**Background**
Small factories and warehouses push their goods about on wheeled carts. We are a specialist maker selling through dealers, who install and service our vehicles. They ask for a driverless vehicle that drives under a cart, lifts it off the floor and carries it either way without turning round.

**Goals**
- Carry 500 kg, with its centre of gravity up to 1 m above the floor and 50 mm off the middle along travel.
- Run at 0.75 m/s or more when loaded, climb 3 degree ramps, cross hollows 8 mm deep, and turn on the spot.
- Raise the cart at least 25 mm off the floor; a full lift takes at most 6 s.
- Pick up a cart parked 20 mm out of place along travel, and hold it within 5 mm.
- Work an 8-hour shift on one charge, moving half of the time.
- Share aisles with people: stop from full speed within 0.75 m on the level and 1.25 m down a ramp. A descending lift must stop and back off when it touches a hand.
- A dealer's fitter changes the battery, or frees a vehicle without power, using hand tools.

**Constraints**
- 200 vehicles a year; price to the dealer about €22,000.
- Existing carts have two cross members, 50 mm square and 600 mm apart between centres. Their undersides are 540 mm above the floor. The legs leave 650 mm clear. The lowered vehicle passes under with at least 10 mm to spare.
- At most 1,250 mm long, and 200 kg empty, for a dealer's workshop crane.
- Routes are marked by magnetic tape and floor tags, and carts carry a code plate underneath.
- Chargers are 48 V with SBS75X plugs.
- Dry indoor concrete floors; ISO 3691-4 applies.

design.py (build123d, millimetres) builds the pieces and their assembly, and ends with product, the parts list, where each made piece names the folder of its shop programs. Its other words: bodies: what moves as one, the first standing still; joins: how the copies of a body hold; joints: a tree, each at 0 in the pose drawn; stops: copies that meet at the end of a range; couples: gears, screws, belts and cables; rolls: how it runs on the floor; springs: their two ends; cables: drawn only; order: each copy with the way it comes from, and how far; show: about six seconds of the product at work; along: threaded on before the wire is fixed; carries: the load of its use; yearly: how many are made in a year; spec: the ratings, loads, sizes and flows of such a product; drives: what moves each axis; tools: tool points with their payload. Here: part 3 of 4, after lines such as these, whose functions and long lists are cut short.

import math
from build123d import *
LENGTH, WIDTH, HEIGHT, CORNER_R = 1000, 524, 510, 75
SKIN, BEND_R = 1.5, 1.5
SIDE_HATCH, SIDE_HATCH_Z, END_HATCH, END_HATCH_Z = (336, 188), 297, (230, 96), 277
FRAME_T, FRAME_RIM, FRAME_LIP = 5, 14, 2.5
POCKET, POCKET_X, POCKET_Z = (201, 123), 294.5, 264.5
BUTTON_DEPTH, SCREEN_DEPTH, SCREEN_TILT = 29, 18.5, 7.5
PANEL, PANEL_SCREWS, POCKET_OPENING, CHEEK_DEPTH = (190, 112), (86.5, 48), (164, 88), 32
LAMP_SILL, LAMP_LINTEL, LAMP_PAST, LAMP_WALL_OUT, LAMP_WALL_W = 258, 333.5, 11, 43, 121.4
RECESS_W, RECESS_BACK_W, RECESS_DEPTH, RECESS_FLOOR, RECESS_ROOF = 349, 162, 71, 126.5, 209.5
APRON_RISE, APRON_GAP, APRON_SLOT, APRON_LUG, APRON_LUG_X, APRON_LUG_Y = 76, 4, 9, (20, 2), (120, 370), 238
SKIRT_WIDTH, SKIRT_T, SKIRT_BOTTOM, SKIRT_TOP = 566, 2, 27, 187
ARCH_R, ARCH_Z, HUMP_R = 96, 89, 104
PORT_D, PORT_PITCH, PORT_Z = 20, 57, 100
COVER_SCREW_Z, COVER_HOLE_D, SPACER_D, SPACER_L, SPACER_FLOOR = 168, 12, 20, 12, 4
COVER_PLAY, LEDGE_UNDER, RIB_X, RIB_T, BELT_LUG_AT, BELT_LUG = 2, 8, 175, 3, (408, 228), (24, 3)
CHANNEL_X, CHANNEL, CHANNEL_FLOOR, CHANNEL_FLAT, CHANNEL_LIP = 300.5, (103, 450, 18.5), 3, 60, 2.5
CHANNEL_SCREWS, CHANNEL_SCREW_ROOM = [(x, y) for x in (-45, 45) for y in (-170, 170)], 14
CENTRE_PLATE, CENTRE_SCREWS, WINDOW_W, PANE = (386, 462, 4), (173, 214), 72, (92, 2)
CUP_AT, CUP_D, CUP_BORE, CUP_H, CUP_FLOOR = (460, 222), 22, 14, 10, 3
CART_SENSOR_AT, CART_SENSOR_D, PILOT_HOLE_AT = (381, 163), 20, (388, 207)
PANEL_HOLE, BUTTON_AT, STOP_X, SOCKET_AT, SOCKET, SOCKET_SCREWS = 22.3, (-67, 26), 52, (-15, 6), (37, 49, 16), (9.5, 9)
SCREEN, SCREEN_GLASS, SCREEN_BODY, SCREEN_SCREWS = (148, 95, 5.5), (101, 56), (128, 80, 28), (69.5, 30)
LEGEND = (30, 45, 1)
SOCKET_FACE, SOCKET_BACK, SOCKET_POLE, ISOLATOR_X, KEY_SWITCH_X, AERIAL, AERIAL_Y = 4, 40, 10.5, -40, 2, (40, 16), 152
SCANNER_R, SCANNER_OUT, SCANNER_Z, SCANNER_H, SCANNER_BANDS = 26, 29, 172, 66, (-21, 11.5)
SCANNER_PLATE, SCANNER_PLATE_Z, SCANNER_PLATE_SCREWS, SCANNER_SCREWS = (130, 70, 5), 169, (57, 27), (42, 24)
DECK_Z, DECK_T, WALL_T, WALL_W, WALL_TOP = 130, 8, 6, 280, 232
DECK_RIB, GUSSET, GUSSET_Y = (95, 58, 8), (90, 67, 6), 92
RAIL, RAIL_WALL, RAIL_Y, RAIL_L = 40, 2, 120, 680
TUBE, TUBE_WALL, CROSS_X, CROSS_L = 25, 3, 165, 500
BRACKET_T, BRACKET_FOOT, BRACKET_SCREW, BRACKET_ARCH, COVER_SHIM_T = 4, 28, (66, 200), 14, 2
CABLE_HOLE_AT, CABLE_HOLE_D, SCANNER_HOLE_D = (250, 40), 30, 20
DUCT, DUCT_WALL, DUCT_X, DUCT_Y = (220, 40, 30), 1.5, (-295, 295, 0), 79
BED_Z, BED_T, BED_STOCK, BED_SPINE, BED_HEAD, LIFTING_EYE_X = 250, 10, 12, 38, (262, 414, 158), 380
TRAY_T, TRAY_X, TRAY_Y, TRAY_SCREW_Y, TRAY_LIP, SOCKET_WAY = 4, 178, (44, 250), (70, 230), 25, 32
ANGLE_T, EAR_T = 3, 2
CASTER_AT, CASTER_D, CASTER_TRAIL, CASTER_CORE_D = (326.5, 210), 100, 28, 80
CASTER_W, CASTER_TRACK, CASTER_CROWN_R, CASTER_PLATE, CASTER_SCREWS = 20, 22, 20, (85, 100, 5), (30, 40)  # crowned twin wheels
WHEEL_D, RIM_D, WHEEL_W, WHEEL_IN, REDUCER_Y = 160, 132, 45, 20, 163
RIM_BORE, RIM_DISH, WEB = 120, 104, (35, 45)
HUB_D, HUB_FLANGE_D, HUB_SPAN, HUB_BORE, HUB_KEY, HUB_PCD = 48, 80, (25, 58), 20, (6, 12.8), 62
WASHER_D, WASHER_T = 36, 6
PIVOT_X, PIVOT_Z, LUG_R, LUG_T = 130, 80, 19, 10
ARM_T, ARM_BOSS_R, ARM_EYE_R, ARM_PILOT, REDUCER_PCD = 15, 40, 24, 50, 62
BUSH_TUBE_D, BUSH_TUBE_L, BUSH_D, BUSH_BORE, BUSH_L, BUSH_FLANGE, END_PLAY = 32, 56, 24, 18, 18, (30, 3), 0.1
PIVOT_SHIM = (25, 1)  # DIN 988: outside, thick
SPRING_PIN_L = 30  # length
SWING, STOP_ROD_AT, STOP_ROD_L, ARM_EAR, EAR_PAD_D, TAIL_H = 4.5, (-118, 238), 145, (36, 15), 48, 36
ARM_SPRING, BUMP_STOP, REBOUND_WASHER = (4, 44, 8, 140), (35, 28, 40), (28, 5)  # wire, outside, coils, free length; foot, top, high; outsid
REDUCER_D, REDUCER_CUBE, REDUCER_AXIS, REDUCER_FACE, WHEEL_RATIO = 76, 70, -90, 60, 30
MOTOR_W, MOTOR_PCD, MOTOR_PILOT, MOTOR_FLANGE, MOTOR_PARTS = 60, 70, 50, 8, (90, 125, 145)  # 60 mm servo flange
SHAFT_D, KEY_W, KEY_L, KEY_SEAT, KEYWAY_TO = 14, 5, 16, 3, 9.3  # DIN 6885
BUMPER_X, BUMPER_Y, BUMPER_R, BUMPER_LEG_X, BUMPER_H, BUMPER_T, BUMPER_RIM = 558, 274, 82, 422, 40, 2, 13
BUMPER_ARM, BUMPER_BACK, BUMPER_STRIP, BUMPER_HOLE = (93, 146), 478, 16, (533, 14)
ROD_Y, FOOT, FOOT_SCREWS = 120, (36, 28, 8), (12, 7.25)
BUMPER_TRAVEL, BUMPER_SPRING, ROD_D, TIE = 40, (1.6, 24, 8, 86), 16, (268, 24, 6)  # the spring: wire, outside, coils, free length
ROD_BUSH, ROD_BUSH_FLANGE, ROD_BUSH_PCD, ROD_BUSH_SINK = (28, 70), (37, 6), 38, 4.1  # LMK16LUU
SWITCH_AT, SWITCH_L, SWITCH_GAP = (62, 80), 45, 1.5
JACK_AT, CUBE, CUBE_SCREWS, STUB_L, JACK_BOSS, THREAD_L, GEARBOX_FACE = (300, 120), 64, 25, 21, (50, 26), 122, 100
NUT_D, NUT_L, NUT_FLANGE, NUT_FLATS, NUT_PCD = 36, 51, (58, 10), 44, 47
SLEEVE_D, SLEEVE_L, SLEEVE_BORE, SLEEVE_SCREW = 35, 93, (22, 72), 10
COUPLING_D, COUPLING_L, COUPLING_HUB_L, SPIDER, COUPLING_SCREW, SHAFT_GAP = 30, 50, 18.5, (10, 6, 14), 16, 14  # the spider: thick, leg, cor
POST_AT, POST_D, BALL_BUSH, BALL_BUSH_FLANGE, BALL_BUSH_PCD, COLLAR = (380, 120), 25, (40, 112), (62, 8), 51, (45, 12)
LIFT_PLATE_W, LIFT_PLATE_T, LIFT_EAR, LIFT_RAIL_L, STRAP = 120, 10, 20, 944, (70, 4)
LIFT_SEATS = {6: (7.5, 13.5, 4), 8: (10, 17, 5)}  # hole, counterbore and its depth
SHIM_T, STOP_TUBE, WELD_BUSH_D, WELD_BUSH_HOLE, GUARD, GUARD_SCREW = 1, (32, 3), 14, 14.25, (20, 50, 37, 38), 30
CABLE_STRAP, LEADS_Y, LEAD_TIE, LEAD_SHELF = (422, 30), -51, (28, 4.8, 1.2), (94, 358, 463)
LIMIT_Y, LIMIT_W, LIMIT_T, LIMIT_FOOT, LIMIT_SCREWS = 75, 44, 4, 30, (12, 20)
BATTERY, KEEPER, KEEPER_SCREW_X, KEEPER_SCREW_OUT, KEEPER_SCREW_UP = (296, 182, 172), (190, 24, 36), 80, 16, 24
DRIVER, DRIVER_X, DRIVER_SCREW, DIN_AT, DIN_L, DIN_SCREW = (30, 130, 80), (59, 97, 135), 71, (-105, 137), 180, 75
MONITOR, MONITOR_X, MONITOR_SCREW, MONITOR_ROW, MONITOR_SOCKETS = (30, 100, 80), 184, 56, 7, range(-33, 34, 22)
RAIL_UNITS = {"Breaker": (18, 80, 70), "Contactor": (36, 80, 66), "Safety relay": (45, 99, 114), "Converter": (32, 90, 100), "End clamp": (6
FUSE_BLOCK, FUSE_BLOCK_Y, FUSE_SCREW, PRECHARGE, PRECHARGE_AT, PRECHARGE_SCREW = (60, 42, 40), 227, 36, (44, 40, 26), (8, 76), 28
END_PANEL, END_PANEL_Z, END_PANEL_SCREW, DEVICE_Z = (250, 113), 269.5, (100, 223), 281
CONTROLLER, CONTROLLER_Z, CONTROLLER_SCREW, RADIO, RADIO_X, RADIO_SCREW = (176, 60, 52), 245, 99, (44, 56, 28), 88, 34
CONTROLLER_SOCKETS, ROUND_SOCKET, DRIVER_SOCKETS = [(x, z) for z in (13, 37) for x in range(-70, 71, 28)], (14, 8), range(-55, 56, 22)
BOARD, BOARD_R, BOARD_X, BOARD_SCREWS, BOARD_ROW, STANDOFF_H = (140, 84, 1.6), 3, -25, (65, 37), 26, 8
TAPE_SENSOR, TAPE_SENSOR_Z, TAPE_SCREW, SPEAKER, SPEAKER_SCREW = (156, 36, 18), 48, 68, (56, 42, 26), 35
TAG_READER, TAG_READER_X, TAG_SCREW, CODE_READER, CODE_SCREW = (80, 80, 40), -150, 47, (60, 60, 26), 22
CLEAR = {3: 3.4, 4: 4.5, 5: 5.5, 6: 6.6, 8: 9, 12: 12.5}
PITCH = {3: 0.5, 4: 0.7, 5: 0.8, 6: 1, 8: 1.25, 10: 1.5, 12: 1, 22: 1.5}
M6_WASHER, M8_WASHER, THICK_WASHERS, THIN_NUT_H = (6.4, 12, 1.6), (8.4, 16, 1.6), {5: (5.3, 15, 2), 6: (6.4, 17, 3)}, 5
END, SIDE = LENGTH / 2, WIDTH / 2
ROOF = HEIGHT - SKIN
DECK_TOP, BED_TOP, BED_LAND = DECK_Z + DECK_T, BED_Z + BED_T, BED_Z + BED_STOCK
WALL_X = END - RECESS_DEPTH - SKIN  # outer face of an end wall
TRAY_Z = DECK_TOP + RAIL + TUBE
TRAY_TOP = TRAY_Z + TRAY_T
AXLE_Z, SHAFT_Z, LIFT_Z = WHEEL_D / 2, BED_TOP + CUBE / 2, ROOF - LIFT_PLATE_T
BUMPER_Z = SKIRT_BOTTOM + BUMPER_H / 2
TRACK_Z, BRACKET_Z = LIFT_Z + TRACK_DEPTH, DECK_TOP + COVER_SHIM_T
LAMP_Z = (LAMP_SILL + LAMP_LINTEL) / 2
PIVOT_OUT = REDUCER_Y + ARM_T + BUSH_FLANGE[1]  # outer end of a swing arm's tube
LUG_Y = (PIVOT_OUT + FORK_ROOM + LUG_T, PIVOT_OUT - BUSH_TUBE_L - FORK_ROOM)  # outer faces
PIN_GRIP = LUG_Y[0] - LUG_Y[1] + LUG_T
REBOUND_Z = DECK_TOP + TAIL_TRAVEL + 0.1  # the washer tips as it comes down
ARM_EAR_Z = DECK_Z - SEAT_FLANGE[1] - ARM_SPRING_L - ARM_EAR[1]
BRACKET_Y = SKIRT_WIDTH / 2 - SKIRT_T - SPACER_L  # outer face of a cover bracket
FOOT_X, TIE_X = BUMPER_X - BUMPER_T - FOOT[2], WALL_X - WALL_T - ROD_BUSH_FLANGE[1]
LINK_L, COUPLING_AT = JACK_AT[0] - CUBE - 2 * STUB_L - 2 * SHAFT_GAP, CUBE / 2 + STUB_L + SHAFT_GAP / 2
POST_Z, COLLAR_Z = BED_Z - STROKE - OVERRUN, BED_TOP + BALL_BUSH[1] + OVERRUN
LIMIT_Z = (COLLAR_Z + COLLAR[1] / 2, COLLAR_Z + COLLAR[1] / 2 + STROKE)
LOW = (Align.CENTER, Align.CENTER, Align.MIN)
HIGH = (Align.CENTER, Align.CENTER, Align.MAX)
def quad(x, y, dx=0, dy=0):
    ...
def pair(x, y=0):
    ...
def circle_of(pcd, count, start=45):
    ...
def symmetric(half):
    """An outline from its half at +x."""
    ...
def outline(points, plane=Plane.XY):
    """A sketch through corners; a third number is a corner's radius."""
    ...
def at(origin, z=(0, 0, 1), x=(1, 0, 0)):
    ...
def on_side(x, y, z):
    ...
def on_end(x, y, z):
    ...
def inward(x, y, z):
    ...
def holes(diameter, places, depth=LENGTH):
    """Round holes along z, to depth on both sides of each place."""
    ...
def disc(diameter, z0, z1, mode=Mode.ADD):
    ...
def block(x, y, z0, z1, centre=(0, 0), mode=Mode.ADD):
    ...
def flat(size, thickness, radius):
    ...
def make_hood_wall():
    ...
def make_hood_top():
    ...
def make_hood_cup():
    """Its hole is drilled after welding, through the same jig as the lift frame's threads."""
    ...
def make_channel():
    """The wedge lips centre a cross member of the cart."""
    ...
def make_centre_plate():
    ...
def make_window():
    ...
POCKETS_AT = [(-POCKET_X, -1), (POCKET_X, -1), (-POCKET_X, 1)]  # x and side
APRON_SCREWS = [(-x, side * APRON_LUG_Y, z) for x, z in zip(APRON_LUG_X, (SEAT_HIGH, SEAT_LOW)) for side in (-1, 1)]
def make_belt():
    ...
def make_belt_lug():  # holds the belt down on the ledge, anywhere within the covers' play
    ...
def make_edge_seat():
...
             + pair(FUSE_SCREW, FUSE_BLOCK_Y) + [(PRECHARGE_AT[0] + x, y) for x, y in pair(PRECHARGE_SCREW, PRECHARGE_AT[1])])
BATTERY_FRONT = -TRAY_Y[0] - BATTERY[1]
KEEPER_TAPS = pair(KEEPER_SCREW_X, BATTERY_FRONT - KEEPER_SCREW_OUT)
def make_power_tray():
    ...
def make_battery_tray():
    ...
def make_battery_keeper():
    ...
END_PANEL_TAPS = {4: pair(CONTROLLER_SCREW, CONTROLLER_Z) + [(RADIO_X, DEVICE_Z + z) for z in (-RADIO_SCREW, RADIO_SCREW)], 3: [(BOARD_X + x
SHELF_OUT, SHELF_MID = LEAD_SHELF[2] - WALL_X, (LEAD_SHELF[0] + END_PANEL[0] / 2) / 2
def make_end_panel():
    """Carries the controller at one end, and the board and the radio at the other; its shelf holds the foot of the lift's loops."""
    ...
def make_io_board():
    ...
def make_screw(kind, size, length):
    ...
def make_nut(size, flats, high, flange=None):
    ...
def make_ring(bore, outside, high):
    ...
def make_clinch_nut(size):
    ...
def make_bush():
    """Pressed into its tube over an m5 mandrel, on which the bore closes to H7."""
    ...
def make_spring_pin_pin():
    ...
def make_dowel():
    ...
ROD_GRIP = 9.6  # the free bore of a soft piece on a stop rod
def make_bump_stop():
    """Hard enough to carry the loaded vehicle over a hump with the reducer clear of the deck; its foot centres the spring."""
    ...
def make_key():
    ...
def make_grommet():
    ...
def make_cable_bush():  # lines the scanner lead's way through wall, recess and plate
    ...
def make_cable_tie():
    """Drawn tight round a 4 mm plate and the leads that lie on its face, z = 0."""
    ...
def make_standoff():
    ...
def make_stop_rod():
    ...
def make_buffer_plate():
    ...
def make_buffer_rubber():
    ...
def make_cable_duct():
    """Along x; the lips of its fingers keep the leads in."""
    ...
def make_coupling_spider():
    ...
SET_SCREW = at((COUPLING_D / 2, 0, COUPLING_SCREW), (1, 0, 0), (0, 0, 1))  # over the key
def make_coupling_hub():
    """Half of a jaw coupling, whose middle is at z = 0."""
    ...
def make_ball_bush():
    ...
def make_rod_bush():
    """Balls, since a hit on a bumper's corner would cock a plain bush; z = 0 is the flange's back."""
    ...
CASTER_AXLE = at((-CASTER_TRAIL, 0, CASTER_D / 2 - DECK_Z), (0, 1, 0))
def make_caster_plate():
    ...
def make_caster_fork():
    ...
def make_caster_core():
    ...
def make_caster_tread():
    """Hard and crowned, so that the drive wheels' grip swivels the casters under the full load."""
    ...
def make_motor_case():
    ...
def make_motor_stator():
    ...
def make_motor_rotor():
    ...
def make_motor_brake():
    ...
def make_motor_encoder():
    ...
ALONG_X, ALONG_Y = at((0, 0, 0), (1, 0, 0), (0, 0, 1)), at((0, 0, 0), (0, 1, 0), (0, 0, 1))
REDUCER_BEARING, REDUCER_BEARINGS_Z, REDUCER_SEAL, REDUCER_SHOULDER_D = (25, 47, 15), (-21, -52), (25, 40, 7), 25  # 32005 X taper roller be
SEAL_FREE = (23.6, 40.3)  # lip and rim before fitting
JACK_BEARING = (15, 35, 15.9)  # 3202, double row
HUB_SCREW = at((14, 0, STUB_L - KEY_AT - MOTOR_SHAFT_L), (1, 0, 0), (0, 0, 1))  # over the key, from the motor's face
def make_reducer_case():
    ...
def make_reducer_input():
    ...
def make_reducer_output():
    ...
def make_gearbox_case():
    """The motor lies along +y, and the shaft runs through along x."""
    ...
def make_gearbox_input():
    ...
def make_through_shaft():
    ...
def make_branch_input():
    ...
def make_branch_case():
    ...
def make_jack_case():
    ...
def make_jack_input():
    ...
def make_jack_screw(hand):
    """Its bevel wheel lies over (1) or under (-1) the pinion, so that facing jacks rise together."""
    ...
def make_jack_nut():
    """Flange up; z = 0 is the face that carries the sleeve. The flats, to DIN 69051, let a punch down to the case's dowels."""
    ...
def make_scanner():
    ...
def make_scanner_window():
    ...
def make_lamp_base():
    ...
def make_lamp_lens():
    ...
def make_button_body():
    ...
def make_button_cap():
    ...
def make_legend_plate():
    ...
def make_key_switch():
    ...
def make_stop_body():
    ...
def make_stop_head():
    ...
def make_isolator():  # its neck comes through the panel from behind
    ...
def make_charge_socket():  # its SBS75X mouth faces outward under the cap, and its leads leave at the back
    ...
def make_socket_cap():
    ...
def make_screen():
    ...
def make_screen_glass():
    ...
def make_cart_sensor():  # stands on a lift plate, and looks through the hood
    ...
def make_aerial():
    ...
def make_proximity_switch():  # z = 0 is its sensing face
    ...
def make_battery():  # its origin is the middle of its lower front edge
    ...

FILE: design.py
def eared_box(size, screw, along_x=True):
    """A cased unit with an ear for an M4 screw at each end."""
    places = pair(screw) if along_x else [(0, -screw), (0, screw)]
    flat(size[:2], size[2], 3)
    flat((2 * screw + 12, min(size[1], 30)) if along_x else (min(size[0], 30), 2 * screw + 12), EAR_T, 2)
    holes(CLEAR[4], places)


def make_driver():
    with BuildPart() as driver:
        eared_box(DRIVER, DRIVER_SCREW, False)
        with Locations(*[(DRIVER[0] / 2, 0, z) for z in range(12, DRIVER[2] - 6, 8)]):
            Box(12, DRIVER[1], 4, mode=Mode.SUBTRACT)  # fins
        for y in DRIVER_SOCKETS:  # motor, brake, encoder, safety relay, CAN, 48 V
            block(12, 18, DRIVER[2], DRIVER[2] + 8, (0, y))
    return driver.part


def make_speed_monitor():
    with BuildPart() as monitor:
        eared_box(MONITOR, MONITOR_SCREW, False)
        for x, y in [p for y in MONITOR_SOCKETS[:3] for p in pair(MONITOR_ROW, y)] + [(0, MONITOR_SOCKETS[3])]:  # each encoder out and in; the safety relay
            block(10, 18, MONITOR[2], MONITOR[2] + 8, (x, y))
    return monitor.part


def make_controller():
    with BuildPart() as controller:
        eared_box(CONTROLLER, CONTROLLER_SCREW)
        with Locations(*[(x, 0, CONTROLLER[2]) for x in range(-72, 73, 12)]):
            Box(6, CONTROLLER[1], 10, mode=Mode.SUBTRACT)  # fins
        with Locations(*[at((x, CONTROLLER[1] / 2, z), (0, 1, 0)) for x, z in CONTROLLER_SOCKETS]):  # keyed M12, behind the hatch
            Cylinder(ROUND_SOCKET[0] / 2, ROUND_SOCKET[1], align=LOW)
    return controller.part


def make_fuse_block():  # its five blade fuses face the hatch
    with BuildPart() as fuses:
        eared_box(FUSE_BLOCK, FUSE_SCREW)
        for x in range(-20, 21, 10):
            block(5, 10, 10, 29, (x, FUSE_BLOCK[1] / 2))
    return fuses.part


def make_precharge_relay():
    with BuildPart() as relay:
        eared_box(PRECHARGE, PRECHARGE_SCREW)
    return relay.part


def make_radio():
    with BuildPart() as radio:
        eared_box(RADIO, RADIO_SCREW, False)
        with Locations(at((-14, RADIO[1] / 2, 18), (0, 1, 0))):
            Cylinder(3, 8, align=LOW)  # SMA socket
    return radio.part


def make_tape_sensor():
    with BuildPart() as sensor:
        flat(TAPE_SENSOR[:2], TAPE_SENSOR[2], 3)
        holes(CLEAR[4], pair(TAPE_SCREW))
    return sensor.part


def make_speaker():
    with BuildPart() as speaker:
        eared_box(SPEAKER, SPEAKER_SCREW)
        with Locations((0, 0, SPEAKER[2])):
            Cone(6, 18, 6, align=HIGH, mode=Mode.SUBTRACT)
    return speaker.part


def make_tag_reader():
    with BuildPart() as reader:
        eared_box(TAG_READER, TAG_SCREW)
    return reader.part


def make_code_reader():
    with BuildPart() as reader:
        flat(CODE_READER[:2], CODE_READER[2], 8)
        disc(34, CODE_READER[2], CODE_READER[2] + 4)
        disc(24, CODE_READER[2] + 1, CODE_READER[2] + 4, Mode.SUBTRACT)
        holes(4, pair(CODE_SCREW), 8)
    return reader.part


def make_din_rail():  # EN 60715, 35 x 7.5, along y
    with BuildPart() as rail:
        extrude(outline(symmetric([(13.5, 0), (13.5, 6.5), (17.5, 6.5), (17.5, 7.5), (12.5, 7.5), (12.5, 1)]), Plane.XZ), DIN_L / 2, both=True)
        holes(CLEAR[4], [(0, -DIN_SCREW), (0, DIN_SCREW)])
    return rail.part


def make_rail_unit(name):  # its foot clips round the rail's lips
    wide, long, high = RAIL_UNITS[name]
    with BuildPart() as unit:
        extrude(outline(symmetric([(long / 2, 3), (long / 2, high - 16), (long / 2 - 18, high - 16), (long / 2 - 18, high)]), Plane.XZ), wide / 2 - 0.1, both=True)
        extrude(outline(symmetric([(18.5, 0), (18.5, 3), (16.9, 5.8), (16.9, 6.5), (17.5, 6.5), (17.5, 7.5)]), Plane.XZ), wide, both=True, mode=Mode.SUBTRACT)
    return unit.part


# ---------------------------------------------------------------- Where the copies stand

HOME, TURNED, FLIP = Location(), Rot(0, 0, 180), Rot(180, 0, 0)
SIDES = (-1, 1)


def twice(*places):
    """At this end or side, and turned half round at the other."""
    return [turn * place for turn in (HOME, TURNED) for place in places]


def spread(places, points, z=0, turn=HOME):
    return [place * Pos(x, y, z) * turn for place in places for x, y in points]


def raised(places, z, turn=HOME):
    return spread(places, [(0, 0)], z, turn)


CASTERS = spread([HOME], quad(*CASTER_AT), DECK_Z)
MODULES = [at((0, side * REDUCER_Y, AXLE_Z), (0, side, 0)) for side in SIDES]
GEARS = [module * Pos(0, 0, REDUCER_AXIS) * ALONG_X for module in MODULES] + [Pos(0, 0, SHAFT_Z) * ALONG_Y * TURNED]
MOTORS = [gear * Pos(0, 0, face) * Rot(0, 180, 0) for gear, face in zip(GEARS, (REDUCER_FACE, REDUCER_FACE, GEARBOX_FACE))]
ARM_EARS = [Pos(*p, ARM_EAR_Z) * turn for p, turn in zip(STOP_RODS_AT, (TURNED, HOME))]
ARM_SPRINGS = raised(ARM_EARS, ARM_EAR[1])
TUBES = [at((PIVOT_X, side * PIVOT_OUT, PIVOT_Z), (0, -side, 0)) for side in SIDES]
ROD_BUSHES = twice(*[inward(-DECK_X, y, BUMPER_Z) for y in (-ROD_Y, ROD_Y)])
PINS = [at((PIVOT_X, side * LUG_Y[0], PIVOT_Z), (0, -side, 0)) for side in SIDES]
WALLS = twice(on_end(-WALL_X, 0, 0))
FEET = twice(*[on_end(-FOOT_X, y, BUMPER_Z) for y in (-ROD_Y, ROD_Y)])
BUMPER_SWITCHES = twice(*[inward(-TIE_X - SWITCH_GAP, y, z) for y, z in pair(*SWITCH_AT)])
LIMIT_SWITCHES = [at((POST_AT[0], POST_AT[1] - COLLAR[0] / 2 - SWITCH_GAP, z), (0, 1, 0)) for z in LIMIT_Z]
BUFFERS = spread(WALLS, pair(GUSSET_Y, BUMPER_Z))
BRANCHES = twice(Pos(-JACK_AT[0], 0, SHAFT_Z))
JACKS = twice(Pos(-JACK_AT[0], -JACK_AT[1], SHAFT_Z), Pos(-JACK_AT[0], JACK_AT[1], SHAFT_Z) * TURNED)
LINKS = twice(Pos(CUBE / 2 + STUB_L + SHAFT_GAP - JACK_AT[0], 0, SHAFT_Z) * ALONG_X)
COUPLINGS = twice(*[Pos(x, 0, SHAFT_Z) * ALONG_X for x in (-COUPLING_AT, COUPLING_AT - JACK_AT[0])]) + twice(*[Pos(-JACK_AT[0], y, SHAFT_Z) * ALONG_Y for y in (-COUPLING_AT, COUPLING_AT)])
SLEEVES = spread([HOME], quad(*JACK_AT), TRACK_Z - SLEEVE_L)
POSTS = spread([HOME], quad(*POST_AT), POST_Z)
COLLARS = raised(POSTS[:2], COLLAR_Z - POST_Z, TURNED) + raised(POSTS[2:], COLLAR_Z - POST_Z)  # their screws face the ends
LIFT_PLATES = twice(Pos(0, 0, LIFT_Z) * TURNED)
STRAP_Z = LIFT_Z - TUBE
CHANNELS = [Pos(x, 0, HEIGHT) for x in (-CHANNEL_X, CHANNEL_X)]
SIDE_HATCHES, END_HATCHES = twice(on_side(0, SKIN - SIDE, SIDE_HATCH_Z)), twice(on_end(SKIN - END, 0, END_HATCH_Z))
POCKETS = [Pos(x, side * (SIDE - SKIN), POCKET_Z) * (TURNED if side > 0 else HOME) for x, side in POCKETS_AT]
BACKS = [place * pocket_back(*form) for place, form in zip(POCKETS, ((SCREEN_DEPTH, SCREEN_TILT), (BUTTON_DEPTH, 0), (BUTTON_DEPTH, 0)))]
LEGENDS, STOPS = spread(BACKS[1:2], BUTTONS_AT, SKIN), spread(BACKS[1:], [(STOP_X, 0)], SKIN)

BUTTONS, ISOLATOR, KEY_SWITCH = raised(LEGENDS, LEGEND[2]), spread(BACKS[2:], [(ISOLATOR_X, 0)], SKIN), spread(BACKS[2:], [(KEY_SWITCH_X, 0)], SKIN)
CORNERS = [Pos(*p) * Rot(0, 0, 225 - 90 * k) for k, p in enumerate(quad(END - CORNER_R, SIDE - CORNER_R))]
LAMPS = [corner * inward(LAMP_WALL_OUT, 0, LAMP_Z) for corner in CORNERS]
SPACERS = twice(*[on_side(x, -BRACKET_Y, COVER_SCREW_Z) for x in (-CASTER_AT[0], CASTER_AT[0])])
BELT_LUGS = twice(*[Pos(x, y, SKIRT_TOP) for x, y in pair(*BELT_LUG_AT)])
APRON_LUGS = twice(*[Pos(p) * (HOME if p[1] > 0 else TURNED) for p in APRON_SCREWS])
SCANNER_PLATES = twice(on_end(RECESS_DEPTH - END, 0, SCANNER_PLATE_Z))
SCANNERS = spread(SCANNER_PLATES, [(0, SCANNER_Z - SCANNER_PLATE_Z)], SCANNER_PLATE[2])
PANEL_FACES = raised(WALLS, TRAY_T)
RAIL_ORDER = ("End clamp", "Converter", "Safety relay", "Contactor", "Contactor", "Breaker", "End clamp")
RAIL_EDGES = [DIN_AT[1] - DIN_L / 2 + 0.5 + sum(RAIL_UNITS[name][0] for name in RAIL_ORDER[:k]) for k in range(len(RAIL_ORDER))]
CART_SENSORS = spread([HOME], quad(*CART_SENSOR_AT), ROOF)
CASTER_WHEELS = [caster * CASTER_AXLE * Pos(0, 0, side * CASTER_TRACK / 2) for caster in CASTERS for side in SIDES]
HUBS = [place * turn for place in COUPLINGS for turn in (HOME, FLIP)]
AERIALS = [inward(END, AERIAL_Y, END_HATCH_Z)]

PLACES = {
    "Deck": [Pos(0, 0, DECK_Z)],
    "End wall": raised(WALLS, -WALL_T),
    "Rail": [Pos(0, side * RAIL_Y, DECK_TOP + RAIL / 2) for side in SIDES],
    "Upright": twice(*[at((-JACK_AT[0], side * RAIL_Y, BED_Z - UPRIGHT_L / 2), (1, 0, 0), (0, 0, 1)) for side in SIDES]),
    "Cross tube": twice(Pos(-CROSS_X, 0, TRAY_Z - TUBE / 2) * Rot(0, 0, 90)),
    "Weld bush": [Pos(x, side * y, TRAY_Z) for x in (-CROSS_X, CROSS_X) for side in SIDES for y in TRAY_SCREW_Y] + [Pos(x, side * CUP_AT[1], LIFT_Z) for side in SIDES for x, _ in pair(CUP_AT[0])],
    "Lift bed": twice(Pos(0, 0, BED_Z) * TURNED),
    "Bed spine": [Pos(0, 0, BED_Z)],
    "Deck rib": [at((PIVOT_X, side * (RAIL_Y + RAIL / 2), DECK_TOP), (side, 0, 0), (0, side, 0)) for side in SIDES],
    "Wall gusset": twice(*[on_side(-DECK_X, side * GUSSET_Y, DECK_Z) for side in SIDES]),
    "Spring seat": spread([HOME], STOP_RODS_AT, DECK_Z),
    "Cover shim": [Pos(x, y, DECK_TOP) * (HOME if y > 0 else TURNED) for x, y in BRACKET_TAPS],
    "Cover bracket": twice(*[Pos(x, BRACKET_Y, BRACKET_Z) for x in (-CASTER_AT[0], CASTER_AT[0])]),
    "Cover bracket washer": spread([HOME], BRACKET_TAPS, BRACKET_Z + BRACKET_T),
    "Cover bracket screw": spread([HOME], BRACKET_TAPS, BRACKET_Z + BRACKET_T + THICK_WASHERS[6][2]),
    "Cable duct": [Pos(x, side * DUCT_Y, DECK_TOP) for x in DUCT_X for side in SIDES],
    "Pivot lug": [at((PIVOT_X, side * (y - LUG_T), PIVOT_Z), (0, side, 0), (-side, 0, 0)) for side in SIDES for y in LUG_Y],
    "Bush tube": TUBES,
    "Bush": [tube * end for tube in TUBES for end in (FLIP, Pos(0, 0, BUSH_TUBE_L))],
    "Grommet": spread([HOME], quad(*CABLE_HOLE_AT), DECK_Z),
    "Caster plate": CASTERS,
    "Caster fork": CASTERS,
    "Caster core": CASTER_WHEELS,
    "Caster tread": CASTER_WHEELS,
    "Caster washer": spread(CASTERS, quad(*CASTER_SCREWS), -CASTER_PLATE[2], FLIP),
    "Caster screw": spread(CASTERS, quad(*CASTER_SCREWS), -CASTER_PLATE[2] - M8_WASHER[2], FLIP),
    "Swing arm": [on_side(0, -REDUCER_Y, AXLE_Z), on_side(0, REDUCER_Y + ARM_T, AXLE_Z)],
    "Pivot pin": PINS,
    "Pivot shim": [pin * Pos(0, 0, z) for pin in PINS for z in (LUG_T, PIN_GRIP - LUG_T - PIVOT_SHIM[1])],
    "Spring pin": [pin * inward(SPRING_PIN_L / 2, 0, LUG_T / 2) for pin in PINS],
    "Arm ear": ARM_EARS,
    "Stop rod": raised(ARM_EARS, STOP_ROD_L - THIN_NUT_H - 2),
    "Rod nut": raised(ARM_EARS, 0, FLIP),
    "Bump stop": ARM_SPRINGS,
    "Arm spring": ARM_SPRINGS,
    "Rebound washer": spread([HOME], STOP_RODS_AT, REBOUND_Z),
    "Rebound nut": spread([HOME], STOP_RODS_AT, REBOUND_Z + REBOUND_WASHER[1]),
    "Reducer case": MODULES,
    "Reducer input": raised(GEARS[:2], 0, TURNED),
    "Reducer output": MODULES,
    "Reducer bearing": [module * Pos(0, 0, z) for module in MODULES for z in REDUCER_BEARINGS_Z],
    "Reducer seal": raised(MODULES, 4 - REDUCER_SEAL[2]),
    "Reducer screw": spread(MODULES, circle_of(REDUCER_PCD, 4), ARM_T),
    "Motor case": MOTORS,
    "Motor stator": MOTORS,
    "Motor rotor": MOTORS,
    "Motor brake": MOTORS,
    "Motor encoder": MOTORS,
    "Motor screw": spread(MOTORS, circle_of(MOTOR_PCD, 4), -MOTOR_FLANGE, FLIP),
    "Hub screw": [motor * Rot(0, 180, 180) * HUB_SCREW for motor in MOTORS],
    "Wheel hub": MODULES,
    "Wheel rim": MODULES,
    "Wheel tread": MODULES,
    "Wheel screw": spread(MODULES, circle_of(HUB_PCD, 6, 30), WEB[1]),
    "End washer": raised(MODULES, HUB_SPAN[1]) + raised(POSTS, 0, FLIP),
    "End screw": raised(MODULES, HUB_SPAN[1] + WASHER_T) + raised(POSTS, -WASHER_T, FLIP),
    "Bumper band": twice(Pos(0, 0, BUMPER_Z)),
    "Bumper plate": twice(Pos(0, 0, SKIRT_BOTTOM), Pos(0, 0, SKIRT_BOTTOM + BUMPER_H - BUMPER_T)),
    "Bumper web": twice(*[on_side(BUMPER_T - BUMPER_X, side * (BUMPER_ARM[0] + BUMPER_T / 2), BUMPER_Z) for side in SIDES]),
    "Bumper pad": twice(*[inward(BUMPER_T + WEB_L - BUMPER_X, side * GUSSET_Y, BUMPER_Z) for side in SIDES]),
    "Buffer plate": BUFFERS,
    "Buffer rubber": BUFFERS,
    "Buffer screw": raised(BUFFERS, -WALL_T, FLIP),
    "Bumper foot": FEET,
    "Foot screw": raised(FEET, FOOT[2]),
    "Band screw": spread(FEET, quad(*FOOT_SCREWS), FOOT[2] + BUMPER_T),
    "Rod bush": ROD_BUSHES,
    "Rod bush screw": spread(ROD_BUSHES, circle_of(ROD_BUSH_PCD, 4), ROD_BUSH_FLANGE[1] - ROD_BUSH_SINK),
    "Bumper rod": raised(FEET, 0, FLIP),
    "Bumper spring": raised(FEET, 0, FLIP),
    "Bumper tie": twice(on_end(TIE[2] - TIE_X, 0, BUMPER_Z)),
    "Tie screw": raised(FEET, -ROD_L - TIE[2], FLIP),
    "Bumper switch": BUMPER_SWITCHES,
    "Proximity switch": LIMIT_SWITCHES,
    "Switch nut": [switch * nut for switch in BUMPER_SWITCHES for nut in (Pos(0, 0, TIE_X + SWITCH_GAP - DECK_X), Pos(0, 0, TIE_X + SWITCH_GAP - WALL_X) * FLIP)]
    + [nut for z in LIMIT_Z for nut in (at((POST_AT[0], LIMIT_Y, z), (0, 1, 0)), on_side(POST_AT[0], LIMIT_Y - LIMIT_T, z))] + raised(CART_SENSORS, -LIFT_PLATE_T, FLIP) + raised(AERIALS, -SKIN, FLIP),
    "Gearbox case": [Pos(0, 0, SHAFT_Z)],
    "Gearbox input": raised(GEARS[2:], 0, TURNED),
    "Gearbox shaft": [Pos(0, 0, SHAFT_Z) * ALONG_X],
    "Branch case": BRANCHES,
    "Branch input": [branch * ALONG_X for branch in BRANCHES],
    "Branch shaft": [branch * ALONG_Y for branch in BRANCHES],
    "Jack case": JACKS,
    "Jack input": [jack * ALONG_Y for jack in JACKS],
    "Jack bearing": raised(JACKS, CUBE / 2),
    "Jack screw A": [JACKS[0], JACKS[3]],
    "Jack screw B": JACKS[1:3],
    "Jack nut": raised(SLEEVES, -SHIM_T),
    "Level shim": raised(SLEEVES, -SHIM_T),
    "Gear unit dowel": spread([HOME], BED_DOWELS, BED_Z),
    "Gear unit screw": [Pos(*p, BED_TOP + CUBE) for p in BED_TAPS[6]],
    "Link shaft": LINKS,
    "Key": [link * at((SHAFT_D / 2 - KEY_SEAT, 0, z), (1, 0, 0), (0, 0, 1)) for link in LINKS for z in (KEY_AT, LINK_L - KEY_AT)],
    "Coupling hub": HUBS,
    "Coupling spider": COUPLINGS,
    "Coupling screw": [hub * SET_SCREW for hub in HUBS],
    "Shaft guard": SHAFT_GUARDS,
    "Coupling guard": COUPLING_GUARDS,
    "Guard screw": spread([HOME], BED_TAPS[4], BED_TOP + SKIN),
    "Nut sleeve": SLEEVES,
    "Sleeve screw": spread(SLEEVES, circle_of(NUT_PCD, 4), NUT_FLANGE[1]),
    "Ball bush": raised(POSTS, BED_TOP - POST_Z),
    "Ball bush screw": spread(POSTS, circle_of(BALL_BUSH_PCD, 4), BED_TOP + BALL_BUSH_FLANGE[1] - POST_Z),
    "Guide post": POSTS,
    "Stop collar": COLLARS,
    "Collar screw": [collar * at((POST_D / 2 + 10, 0, COLLAR[1] / 2), (1, 0, 0), (0, 0, 1)) for collar in COLLARS],
    "Stop tube": raised(COLLARS, COLLAR[1] + STOP_TUBE_L / 2),
    "Limit bracket": [Pos(POST_AT[0], LIMIT_Y, BED_LAND)],
    "Lift plate": LIFT_PLATES,
    "Lift rail": [Pos(0, side * CUP_AT[1], LIFT_Z - TUBE / 2) for side in SIDES],
    "Reader strap": [Pos(0, 0, STRAP_Z - STRAP[1])],
    "Cable strap": spread([HOME], pair(CABLE_STRAP[0]), STRAP_Z - STRAP[1]),
    "Cable tie": [at((x, LEADS_Y, STRAP_Z - STRAP[1]), (0, 0, -1), (0, 1, 0)) for x in (-CABLE_STRAP[0], 0, CABLE_STRAP[0])] + twice(Pos(-LEAD_SHELF[2], -SHELF_MID, LEAD_SHELF[1])),
    "Lift plate screw": spread(LIFT_PLATES, LIFT_PLATE_SCREWS[6], LIFT_PLATE_T - LIFT_SEATS[6][2]),
    "Post screw": spread(LIFT_PLATES, LIFT_PLATE_SCREWS[8], LIFT_PLATE_T - LIFT_SEATS[8][2]),
    "Code reader": [Pos(0, 0, STRAP_Z)],
    "Reader screw": spread([HOME], pair(CODE_SCREW), STRAP_Z - STRAP[1], FLIP),
    "Hood wall": [HOME],
    "Hood top": [Pos(0, 0, ROOF)],
    "Hood cup": spread([HOME], quad(*CUP_AT), LIFT_Z),
    "Hood washer": spread([HOME], quad(*CUP_AT), LIFT_Z + CUP_FLOOR),
    "Hood screw": spread([HOME], quad(*CUP_AT), LIFT_Z + CUP_FLOOR + M6_WASHER[2]),
    "Channel": CHANNELS,
    "Channel screw": spread(CHANNELS, CHANNEL_SCREWS, -SKIN, FLIP),
    "Cart sensor": CART_SENSORS,
    "Centre plate": [Pos(0, 0, HEIGHT)],
    "Window": [Pos(0, 0, HEIGHT - PANE[1])],
    "Centre plate nut": spread([HOME], quad(*CENTRE_SCREWS), ROOF, FLIP),
    "Centre plate screw": spread([HOME], quad(*CENTRE_SCREWS), HEIGHT + CENTRE_PLATE[2]),
    "Belt": [HOME],
    "Belt lug": BELT_LUGS,
    "Belt washer": raised(BELT_LUGS, BELT_LUG[1]),
    "Belt screw": raised(BELT_LUGS, BELT_LUG[1] + THICK_WASHERS[5][2]),
    "Edge seat": twice(HOME),
    "Safety edge": [HOME],
    "Aerial": AERIALS,
    "Side frame": raised(SIDE_HATCHES, -FRAME_T),
    "End frame": raised(END_HATCHES, -FRAME_T),
    "Side hatch": SIDE_HATCHES,
    "End hatch": END_HATCHES,
    "Hatch screw": spread(SIDE_HATCHES, hatch_screws(SIDE_HATCH), SKIN) + spread(END_HATCHES, hatch_screws(END_HATCH), SKIN),
    "Apron": twice(HOME),
    "Apron lug": APRON_LUGS,
    "Apron nut": raised(APRON_LUGS, -SKIN, FLIP),
    "Apron screw": raised(APRON_LUGS, APRON_LUG[1]),
    "Screen pocket": POCKETS[:1],
    "Button pocket": POCKETS[1:],
    "Pocket cheek": [place * at((side * POCKET[0] / 2, CHEEK_DEPTH / 2, 0), (side, 0, 0), (0, 1, 0)) for place in POCKETS for side in SIDES],
    "Pocket nut": spread(BACKS, quad(*PANEL_SCREWS), -SKIN, FLIP),
    "Screen panel": BACKS[:1],
    "Button panel": BACKS[1:2],
    "Stop panel": BACKS[2:],
    "Panel screw": spread(BACKS, quad(*PANEL_SCREWS), SKIN),
    "Screen": raised(BACKS[:1], SKIN),
    "Screen glass": raised(BACKS[:1], SKIN),
    "Screen screw": spread(BACKS[:1], quad(*SCREEN_SCREWS), 0, FLIP),
    "Legend plate": LEGENDS,
    "Button body": BUTTONS,
    "Start cap": BUTTONS[1:],
    "Reset cap": BUTTONS[:1],
    "Stop body": STOPS,
    "Stop head": STOPS,
    "Isolator": ISOLATOR,
    "Key switch": KEY_SWITCH,
    "Charge socket": spread(BACKS[1:2], [SOCKET_AT], SKIN),
    "Socket cap": spread(BACKS[1:2], [SOCKET_AT], SKIN),
    "Socket screw": spread(BACKS[1:2], SOCKET_HOLES, SKIN + SOCKET[2] - 5),
    "Socket nut": spread(BACKS[1:2], SOCKET_HOLES, 0, FLIP),
    "Lamp wall": raised(LAMPS, -SKIN),
    "Lamp shelf": raised(CORNERS, LAMP_SILL - SKIN),
    "Lamp base": LAMPS,
    "Lamp lens": LAMPS,
    "Panel nut": raised(LEGENDS + STOPS + KEY_SWITCH + LAMPS, -SKIN, FLIP * Rot(0, 0, 30)) + ISOLATOR,
    "Skirt half": twice(HOME),
    "Ledge": [Pos(0, 0, SKIRT_TOP - SKIRT_T / 2) * turn for turn in (TURNED, Rot(0, 180, 0), HOME, FLIP)],
    "Ledge nut": raised(BELT_LUGS, -SKIRT_T, FLIP),
    "Hump": twice(on_side(0, HUMP_W + SKIRT_T - SKIRT_WIDTH / 2, ARCH_Z) * Rot(0, 0, 90 - HUMP_ANGLE / 2)),
    "Skirt rib": twice(*[inward(x, SKIRT_T - SKIRT_WIDTH / 2, 0) for x in (-RIB_X, RIB_X)]),
    "Skirt spacer": SPACERS,
    "Cover screw": raised(SPACERS, SPACER_FLOOR),
    "Recess wall": twice(Pos(-END, 0, 0)),
    "Recess plate": twice(Pos(-END, 0, RECESS_FLOOR - SKIN), Pos(-END, 0, RECESS_ROOF)),
    "Scanner plate": SCANNER_PLATES,
    "Scanner plate screw": spread(SCANNER_PLATES, quad(*SCANNER_PLATE_SCREWS), SCANNER_PLATE[2]),
    "Cable bush": twice(inward(1.5 - DECK_X, 0, SCANNER_PLATE_Z)),
    "Scanner": SCANNERS,
    "Scanner window": spread(SCANNERS, [(0, y) for y in SCANNER_BANDS], SCANNER_OUT),
    "Scanner screw": spread(SCANNERS, quad(*SCANNER_SCREWS), EAR_T),
    "Power tray": [Pos(0, 0, TRAY_Z)],
    "Battery tray": [Pos(0, 0, TRAY_Z)],
    "Battery": [Pos(0, BATTERY_FRONT, TRAY_TOP)],
    "Battery keeper": [Pos(0, BATTERY_FRONT, TRAY_TOP)],
    "Tray screw": [Pos(x, side * y, TRAY_TOP) for side in (1, -1) for x, y in TRAY_HOLES],
    "Bracket screw": spread(PANEL_FACES, pair(*END_PANEL_SCREW)) + spread([HOME], BED_TAPS[5][-2:], BED_LAND + LIMIT_T)
    + [on_side(x, BATTERY_FRONT - ANGLE_T, TRAY_TOP + z) for x, z in pair(KEEPER_SCREW_X, KEEPER_SCREW_UP)],
    "Keeper screw": spread([HOME], KEEPER_TAPS, TRAY_TOP + ANGLE_T),
    "Driver": [Pos(x, TRAY_MID, TRAY_TOP) for x in DRIVER_X],
    "Speed monitor": [Pos(MONITOR_X, TRAY_MID, TRAY_TOP)],
    "Fuse block": [Pos(0, FUSE_BLOCK_Y, TRAY_TOP)],
    "Precharge relay": [Pos(*PRECHARGE_AT, TRAY_TOP)],
    "DIN rail": [Pos(*DIN_AT, TRAY_TOP)],
    **{name: [Pos(DIN_AT[0], y + RAIL_UNITS[name][0] / 2, TRAY_TOP) for unit, y in zip(RAIL_ORDER, RAIL_EDGES) if unit == name] for name in RAIL_UNITS},
    "End panel": WALLS,
    "Controller": spread(PANEL_FACES[:1], [(0, CONTROLLER_Z)]),
    "Radio": spread(PANEL_FACES[1:], [(RADIO_X, DEVICE_Z)]),
    "Standoff": spread(PANEL_FACES[1:], END_PANEL_TAPS[3]),
    "IO board": spread(PANEL_FACES[1:], [(BOARD_X, DEVICE_Z)], STANDOFF_H),
    "Board screw": spread(PANEL_FACES[1:], END_PANEL_TAPS[3], STANDOFF_H + BOARD[2]),
    "Speaker": spread(WALLS[:1], [(0, PORT_Z + 2)]),
    "Tag reader": [Pos(TAG_READER_X, 0, DECK_Z) * FLIP],
    "Unit screw": spread([HOME], UNIT_TAPS, TRAY_TOP + 2) + spread([HOME], DIN_TAPS, TRAY_TOP + 1) + spread(PANEL_FACES[:1], END_PANEL_TAPS[4][:2], 2) + spread(PANEL_FACES[1:], END_PANEL_TAPS[4][2:], 2)
    + spread(WALLS[:1], pair(SPEAKER_SCREW, PORT_Z + 2), 2) + spread([HOME], TAG_TAPS, DECK_Z - 2, FLIP),
    "Tape sensor": spread(WALLS, [(0, TAPE_SENSOR_Z)]),
    "Tape sensor screw": spread(WALLS, pair(TAPE_SCREW, TAPE_SENSOR_Z), TAPE_SENSOR[2]),
}

SCREWS = {
    "Caster screw": ("ISO4762", 8, 16), "Reducer screw": ("ISO4762", 6, 25), "Motor screw": ("ISO4762", 5, 16), "Wheel screw": ("ISO4762", 6, 20), "End screw": ("ISO10642", 8, 20),
    "Foot screw": ("ISO10642", 6, 20), "Band screw": ("ISO10642", 3, 8), "Tie screw": ("ISO4762", 6, 16), "Gear unit screw": ("ISO4762", 6, 70), "Coupling screw": ("ISO4026", 4, 6), "Hub screw": ("ISO4026", 4, 5),
    "Sleeve screw": ("ISO4762", 6, 20), "Ball bush screw": ("ISO4762", 5, 16), "Collar screw": ("ISO4026", 6, 10), "Lift plate screw": ("ISO7380", 6, 16), "Post screw": ("ISO7380", 8, 16),
    "Reader screw": ("ISO4762", 4, 10), "Hood screw": ("ISO4762", 6, 16), "Channel screw": ("ISO4762", 5, 8), "Centre plate screw": ("ISO10642", 3, 8),
    "Hatch screw": ("ISO7380", 4, 6), "Apron screw": ("ISO7380", 4, 8), "Panel screw": ("ISO7380", 4, 6), "Screen screw": ("ISO7380", 3, 5), "Socket screw": ("ISO4762", 3, 16),
    "Cover screw": ("ISO4762", 6, 10), "Scanner plate screw": ("ISO7380", 4, 12), "Scanner screw": ("ISO7380", 4, 6), "Tray screw": ("ISO4762", 6, 12), "Board screw": ("ISO4762", 3, 6),
    "Unit screw": ("ISO7380", 4, 6), "Tape sensor screw": ("ISO4762", 4, 25), "Rod bush screw": ("ISO4762", 4, 8), "Guard screw": ("ISO4762", 4, 8),
    "Bracket screw": ("ISO4762", 5, 10), "Keeper screw": ("ISO4762", 4, 8), "Cover bracket screw": ("ISO4762", 6, 20), "Belt screw": ("ISO4762", 5, 10), "Buffer screw": ("ISO7380", 6, 10),
}


def copies(name, piece):
    return [place * piece for place in PLACES[name]]


def screws(name):
    return copies(name, make_screw(*SCREWS[name]))


if __name__ == "__main__":
    assembly = Compound(children=[
        *copies("Deck", make_deck()),  # Deck
        *copies("End wall", make_end_wall()),  # End wall
        *copies("Rail", make_rail()),  # Rail
        *copies("Upright", make_upright()),  # Upright
        *copies("Cross tube", make_cross_tube()),  # Cross tube
        *copies("Weld bush", make_weld_bush()),  # Weld bush
        *copies("Lift bed", make_lift_bed()),  # Lift bed
        *copies("Bed spine", make_bed_spine()),  # Bed spine
        *copies("Deck rib", make_deck_rib()),  # Deck rib
        *copies("Wall gusset", make_wall_gusset()),  # Wall gusset
        *copies("Spring seat", make_spring_seat()),  # Spring seat
        *copies("Cover shim", make_cover_shim()),  # Cover shim
        *copies("Cover bracket", make_cover_bracket()),  # Cover bracket
        *copies("Cover bracket washer", make_ring(*THICK_WASHERS[6])),  # Cover bracket washer
        *screws("Cover bracket screw"),  # Cover bracket screw
        *copies("Cable duct", make_cable_duct()),  # Cable duct
        *copies("Pivot lug", make_pivot_lug()),  # Pivot lug
        *copies("Bush tube", make_bush_tube()),  # Bush tube
        *copies("Bush", make_bush()),  # Bush
        *copies("Grommet", make_grommet()),  # Grommet
        *copies("Caster plate", make_caster_plate()),  # Caster plate
        *copies("Caster fork", make_caster_fork()),  # Caster fork
        *copies("Caster core", make_caster_core()),  # Caster core
        *copies("Caster tread", make_caster_tread()),  # Caster tread
        *copies("Caster washer", make_ring(*M8_WASHER)),  # Caster washer
        *screws("Caster screw"),  # Caster screw
        *copies("Swing arm", make_swing_arm()),  # Swing arm
        *copies("Pivot pin", make_pivot_pin()),  # Pivot pin
        *copies("Pivot shim", make_ring(BUSH_BORE, *PIVOT_SHIM)),  # Pivot shim
        *copies("Spring pin", make_spring_pin_pin()),  # Spring pin
        *copies("Arm ear", make_arm_ear()),  # Arm ear
        *copies("Stop rod", make_stop_rod()),  # Stop rod

        *copies("Rod nut", make_nut(10, 16, THIN_NUT_H)),  # Rod nut
        *copies("Bump stop", make_bump_stop()),  # Bump stop
        *copies("Arm spring", make_arm_spring()),  # Arm spring
        *copies("Rebound washer", make_ring(ROD_GRIP, *REBOUND_WASHER)),  # Rebound washer
        *copies("Rebound nut", make_nut(10, 15, 11.4, (21.8, 1.5))),  # Rebound nut
        *copies("Reducer case", make_reducer_case()),  # Reducer case
        *copies("Reducer input", make_reducer_input()),  # Reducer input
        *copies("Reducer output", make_reducer_output()),  # Reducer output
        *copies("Reducer bearing", make_ring(*REDUCER_BEARING)),  # Reducer bearing
        *copies("Reducer seal", make_ring(*SEAL_FREE, REDUCER_SEAL[2])),  # Reducer seal
        *screws("Reducer screw"),  # Reducer screw
        *copies("Motor case", make_motor_case()),  # Motor case
        *copies("Motor stator", make_motor_stator()),  # Motor stator
        *copies("Motor rotor", make_motor_rotor()),  # Motor rotor
        *copies("Motor brake", make_motor_brake()),  # Motor brake
        *copies("Motor encoder", make_motor_encoder()),  # Motor encoder
        *screws("Motor screw"),  # Motor screw
        *screws("Hub screw"),  # Hub screw
        *copies("Wheel hub", make_wheel_hub()),  # Wheel hub
        *copies("Wheel rim", make_wheel_rim()),  # Wheel rim
        *copies("Wheel tread", make_wheel_tread()),  # Wheel tread
        *screws("Wheel screw"),  # Wheel screw
        *copies("End washer", make_end_washer()),  # End washer
        *screws("End screw"),  # End screw
        *copies("Bumper band", make_bumper_band()),  # Bumper band
        *copies("Bumper plate", make_bumper_plate()),  # Bumper plate
        *copies("Bumper web", make_bumper_web()),  # Bumper web
        *copies("Bumper pad", make_bumper_pad()),  # Bumper pad
        *copies("Buffer plate", make_buffer_plate()),  # Buffer plate
        *copies("Buffer rubber", make_buffer_rubber()),  # Buffer rubber
        *screws("Buffer screw"),  # Buffer screw
        *copies("Bumper foot", make_bumper_foot()),  # Bumper foot
        *screws("Foot screw"),  # Foot screw
        *screws("Band screw"),  # Band screw
        *copies("Rod bush", make_rod_bush()),  # Rod bush
        *screws("Rod bush screw"),  # Rod bush screw
        *copies("Bumper rod", make_bumper_rod()),  # Bumper rod
        *copies("Bumper spring", make_bumper_spring()),  # Bumper spring
        *copies("Bumper tie", make_bumper_tie()),  # Bumper tie
        *screws("Tie screw"),  # Tie screw
        *copies("Bumper switch", make_proximity_switch()),  # Bumper switch
        *copies("Proximity switch", make_proximity_switch()),  # Proximity switch
        *copies("Switch nut", make_nut(12, 17, 4)),  # Switch nut
        *copies("Gearbox case", make_gearbox_case()),  # Gearbox case
        *copies("Gearbox input", make_gearbox_input()),  # Gearbox input
        *copies("Gearbox shaft", make_through_shaft()),  # Gearbox shaft
        *copies("Branch case", make_branch_case()),  # Branch case
        *copies("Branch input", make_branch_input()),  # Branch input
        *copies("Branch shaft", make_through_shaft()),  # Branch shaft
        *copies("Jack case", make_jack_case()),  # Jack case
        *copies("Jack input", make_jack_input()),  # Jack input
        *copies("Jack bearing", make_ring(*JACK_BEARING)),  # Jack bearing
        *copies("Jack screw A", make_jack_screw(1)),  # Jack screw A
        *copies("Jack screw B", make_jack_screw(-1)),  # Jack screw B
        *copies("Jack nut", make_jack_nut()),  # Jack nut
        *copies("Level shim", make_level_shim()),  # Level shim
        *copies("Gear unit dowel", make_dowel()),  # Gear unit dowel
        *screws("Gear unit screw"),  # Gear unit screw
        *copies("Link shaft", make_link_shaft()),  # Link shaft
        *copies("Key", make_key()),  # Key
        *copies("Coupling hub", make_coupling_hub()),  # Coupling hub
        *copies("Coupling spider", make_coupling_spider()),  # Coupling spider
        *screws("Coupling screw"),  # Coupling screw
        *copies("Shaft guard", make_shaft_guard()),  # Shaft guard
        *copies("Coupling guard", make_coupling_guard()),  # Coupling guard
        *screws("Guard screw"),  # Guard screw
        *copies("Nut sleeve", make_nut_sleeve()),  # Nut sleeve
        *screws("Sleeve screw"),  # Sleeve screw
        *copies("Ball bush", make_ball_bush()),  # Ball bush
        *screws("Ball bush screw"),  # Ball bush screw
        *copies("Guide post", make_guide_post()),  # Guide post
        *copies("Stop collar", make_stop_collar()),  # Stop collar
        *screws("Collar screw"),  # Collar screw
        *copies("Stop tube", make_stop_tube()),  # Stop tube
        *copies("Limit bracket", make_limit_bracket()),  # Limit bracket
        *copies("Lift plate", make_lift_plate()),  # Lift plate
        *copies("Lift rail", make_lift_rail()),  # Lift rail
        *copies("Reader strap", make_reader_strap()),  # Reader strap
        *copies("Cable strap", make_cable_strap()),  # Cable strap
        *copies("Cable tie", make_cable_tie()),  # Cable tie
        *screws("Lift plate screw"),  # Lift plate screw
        *screws("Post screw"),  # Post screw
        *copies("Code reader", make_code_reader()),  # Code reader
        *screws("Reader screw"),  # Reader screw
        *copies("Hood wall", make_hood_wall()),  # Hood wall
        *copies("Hood top", make_hood_top()),  # Hood top
        *copies("Hood cup", make_hood_cup()),  # Hood cup
        *copies("Hood washer", make_ring(*M6_WASHER)),  # Hood washer
        *screws("Hood screw"),  # Hood screw
        *copies("Channel", make_channel()),  # Channel
        *screws("Channel screw"),  # Channel screw
        *copies("Cart sensor", make_cart_sensor()),  # Cart sensor
        *copies("Centre plate", make_centre_plate()),  # Centre plate
        *copies("Window", make_window()),  # Window
        *copies("Centre plate nut", make_clinch_nut(3)),  # Centre plate nut
        *screws("Centre plate screw"),  # Centre plate screw
        *copies("Belt", make_belt()),  # Belt
        *copies("Belt lug", make_belt_lug()),  # Belt lug
        *copies("Belt washer", make_ring(*THICK_WASHERS[5])),  # Belt washer
        *screws("Belt screw"),  # Belt screw
        *copies("Edge seat", make_edge_seat()),  # Edge seat
        *copies("Safety edge", make_safety_edge()),  # Safety edge
        *copies("Aerial", make_aerial()),  # Aerial
        *copies("Side frame", make_side_frame()),  # Side frame
        *copies("End frame", make_end_frame()),  # End frame
        *copies("Side hatch", make_side_hatch()),  # Side hatch
        *copies("End hatch", make_end_hatch()),  # End hatch
        *screws("Hatch screw"),  # Hatch screw
        *copies("Apron", make_apron()),  # Apron
        *copies("Apron lug", make_apron_lug()),  # Apron lug
        *copies("Apron nut", make_clinch_nut(4)),  # Apron nut
        *screws("Apron screw"),  # Apron screw
        *copies("Screen pocket", make_screen_pocket()),  # Screen pocket
        *copies("Button pocket", make_button_pocket()),  # Button pocket
        *copies("Pocket cheek", make_pocket_cheek()),  # Pocket cheek
        *copies("Pocket nut", make_clinch_nut(4)),  # Pocket nut
        *copies("Screen panel", make_screen_panel()),  # Screen panel
        *copies("Button panel", make_button_panel()),  # Button panel
        *copies("Stop panel", make_stop_panel()),  # Stop panel
        *screws("Panel screw"),  # Panel screw
        *copies("Screen", make_screen()),  # Screen
        *copies("Screen glass", make_screen_glass()),  # Screen glass
        *screws("Screen screw"),  # Screen screw
        *copies("Legend plate", make_legend_plate()),  # Legend plate
        *copies("Button body", make_button_body()),  # Button body
        *copies("Start cap", make_button_cap()),  # Start cap
        *copies("Reset cap", make_button_cap()),  # Reset cap
        *copies("Stop body", make_stop_body()),  # Stop body
        *copies("Stop head", make_stop_head()),  # Stop head
        *copies("Isolator", make_isolator()),  # Isolator
        *copies("Key switch", make_key_switch()),  # Key switch
        *copies("Charge socket", make_charge_socket()),  # Charge socket
        *copies("Socket cap", make_socket_cap()),  # Socket cap
        *screws("Socket screw"),  # Socket screw
        *copies("Socket nut", make_nut(3, 5.5, 2.4)),  # Socket nut
        *copies("Lamp wall", make_lamp_wall()),  # Lamp wall
        *copies("Lamp shelf", make_lamp_shelf()),  # Lamp shelf
        *copies("Lamp base", make_lamp_base()),  # Lamp base
        *copies("Lamp lens", make_lamp_lens()),  # Lamp lens
        *copies("Panel nut", make_nut(22, 27, 5)),  # Panel nut
        *copies("Skirt half", make_skirt_half()),  # Skirt half
        *copies("Ledge", make_ledge()),  # Ledge
        *copies("Ledge nut", make_clinch_nut(5)),  # Ledge nut
        *copies("Hump", make_hump()),  # Hump
        *copies("Skirt rib", make_skirt_rib()),  # Skirt rib
        *copies("Skirt spacer", make_skirt_spacer()),  # Skirt spacer
        *screws("Cover screw"),  # Cover screw
        *copies("Recess wall", make_recess_wall()),  # Recess wall
        *copies("Recess plate", make_recess_plate()),  # Recess plate
        *copies("Scanner plate", make_scanner_plate()),  # Scanner plate
        *screws("Scanner plate screw"),  # Scanner plate screw
        *copies("Cable bush", make_cable_bush()),  # Cable bush
        *copies("Scanner", make_scanner()),  # Scanner
        *copies("Scanner window", make_scanner_window()),  # Scanner window
        *screws("Scanner screw"),  # Scanner screw
        *copies("Power tray", make_power_tray()),  # Power tray
        *copies("Battery tray", make_battery_tray()),  # Battery tray
        *copies("Battery", make_battery()),  # Battery
        *copies("Battery keeper", make_battery_keeper()),  # Battery keeper
        *screws("Tray screw"),  # Tray screw
        *screws("Bracket screw"),  # Bracket screw
        *screws("Keeper screw"),  # Keeper screw
        *copies("Driver", make_driver()),  # Driver
        *copies("Speed monitor", make_speed_monitor()),  # Speed monitor
        *copies("Fuse block", make_fuse_block()),  # Fuse block
        *copies("Precharge relay", make_precharge_relay()),  # Precharge relay
        *copies("DIN rail", make_din_rail()),  # DIN rail
        *copies("Breaker", make_rail_unit("Breaker")),  # Breaker
        *copies("Contactor", make_rail_unit("Contactor")),  # Contactor
        *copies("Safety relay", make_rail_unit("Safety relay")),  # Safety relay
        *copies("Converter", make_rail_unit("Converter")),  # Converter
        *copies("End clamp", make_rail_unit("End clamp")),  # End clamp
        *copies("End panel", make_end_panel()),  # End panel
        *copies("Controller", make_controller()),  # Controller
        *copies("Radio", make_radio()),  # Radio
        *copies("Standoff", make_standoff()),  # Standoff
        *copies("IO board", make_io_board()),  # IO board
        *screws("Board screw"),  # Board screw
        *copies("Speaker", make_speaker()),  # Speaker
        *copies("Tag reader", make_tag_reader()),  # Tag reader
        *screws("Unit screw"),  # Unit screw
        *copies("Tape sensor", make_tape_sensor()),  # Tape sensor
        *screws("Tape sensor screw"),  # Tape sensor screw
    ])


# ---------------------------------------------------------------- Pieces

def named(name, *numbers):
    """Names of copies: those with these numbers, or all."""
    return [f"{name}-{k}" for k in numbers or range(1, len(PLACES[name]) + 1)]


def every(*names):
    return [copy for name in names for copy in named(name)]


def share(k, count, *names):
    """The copies that belong to the k-th of count like units."""
    return [copy for name in names for copy in named(name)[k * len(PLACES[name]) // count:(k + 1) * len(PLACES[name]) // count]]


def made(material, finish, *names):
    return {name: {"folder": name.lower().replace(" ", "_"), "material": material, "finish": finish} for name in names}


def bought(what, material, finish, grams, threads=None, **more):
    return {"bought": what, "material": material, "finish": finish, "grams": grams, **({"threads": threads} if threads else {}), **more}


def thread(size, places, depth, male=False):
    """Threads that run down from each place, along its z."""
    return [{"male": male, "d": size, "pitch": PITCH[size], "from": list(p.position), "to": list((p * Pos(0, 0, -depth)).position)} for p in places]


def seat_threads(face):
    return thread(5, spread([face], circle_of(MOTOR_PCD, 4)), 12)


GREY, ORANGE, BLACK, FRAME_GREY, TEAL = "#c3c7e3 paint", "#f4691e paint", "#232324 paint", "#4a4d52 paint", "#0c8c80 plastic"
SERVO = "servo motor 48 V 400 W, 3000 rpm, 1.27 N m, 60 mm flange, with 24 V spring brake and multi-turn sin/cos safety encoder, SIL 2"
REDUCER = "right-angle planetary reducer 30:1, 70 N m, 20 mm keyed shaft on taper roller bearings, 5 kN radial"
GEARBOX = "right-angle planetary gearbox 10:1 with 14 mm through shaft"
BRANCH = "bevel gearbox 1:1 with 14 mm through shaft"
JACK = "ball screw jack 20 x 5 with bevel gearbox 2:1, 10 kN, sold in facing pairs"
CASTER = "twin-wheel swivel castor, 2 x 100 x 20 crowned polyurethane, 75 Shore D, plate 100 x 85, 130 high, 300 kg"
JAW_COUPLING = "jaw coupling 30 x 50, 14 mm keyed bores, polyurethane spider, 12 N m"
RUBBER_BUFFER = "rubber stop buffer 20 x 20 M6, one tapped hole"
INLET = "panel charge inlet for an SBS75X plug, 48 V 50 A, two poles and two pilot contacts, with dust cap"
SCANNER = "safety laser scanner 24 V 3 W, PL d, two safety outputs, switched protective fields to 2 m"
LAMP = "green LED signal lamp 24 V 1 W, 54 mm, M22 stem"
BUTTON = "push button 22 mm, momentary, lit 24 V, 1 NO"
STOP = "emergency stop button 22 mm, 40 mm head, 2 NC, with 60 mm disc"
TOUCHSCREEN = "touchscreen 4.3 inch 24 V 4 W, with brass inserts"
BARREL = thread(22, [HOME], 14, True)

PIECES = {
    **made("mild steel S235", FRAME_GREY, "Deck", "End wall", "Rail", "Upright", "Cross tube", "Lift bed", "Bed spine", "Deck rib", "Wall gusset", "Lift plate", "Lift rail", "Reader strap", "Cable strap", "Weld bush", "Spring seat"),
    **made("mild steel S235", BLACK, "Pivot lug", "Bush tube", "Swing arm", "Arm ear", "Bumper pad"),
    **made("mild steel S235", GREY, "Hood cup", "Side frame", "End frame", "Belt lug"),
    **made("mild steel S235", ORANGE, "Skirt spacer"),
    **made("mild steel S235", "zinc steel", "Cover bracket", "Bumper foot", "Bumper tie", "Scanner plate", "Limit bracket", "Power tray", "Battery tray", "Battery keeper", "End panel"),
    **made("steel DC01", GREY, "Hood wall", "Hood top", "Belt", "Side hatch", "End hatch", "Screen pocket", "Button pocket", "Pocket cheek", "Screen panel", "Button panel", "Stop panel",
           "Lamp wall", "Lamp shelf", "Edge seat", "Recess wall", "Recess plate"),
    **made("steel DC01", ORANGE, "Skirt half", "Ledge", "Hump", "Skirt rib"),
    **made("steel DC01", BLACK, "Apron", "Apron lug", "Bumper band", "Bumper plate", "Bumper web"),
    **made("galvanised steel DX51D", "zinc steel", "Shaft guard", "Coupling guard", "Level shim", "Cover shim"),
    **made("steel C45", "blackened steel", "Pivot pin", "Link shaft", "Stop collar"),
    **made("steel C45", "zinc steel", "Wheel hub", "End washer"),
    **made("hardened shaft steel", "ground steel", "Guide post", "Bumper rod"),
    **made("spring steel", "grey steel", "Bumper spring", "Arm spring"),
    **made("aluminium 6061-T6", "aluminium", "Wheel rim", "Nut sleeve", "Stop tube"),
    **made("aluminium 6063-T6", "#48484a paint", "Channel"),
    **made("aluminium 5052-H32", GREY, "Centre plate"),
    **made("PC", "clear", "Window"),
    **made("TPU", TEAL, "Wheel tread"),
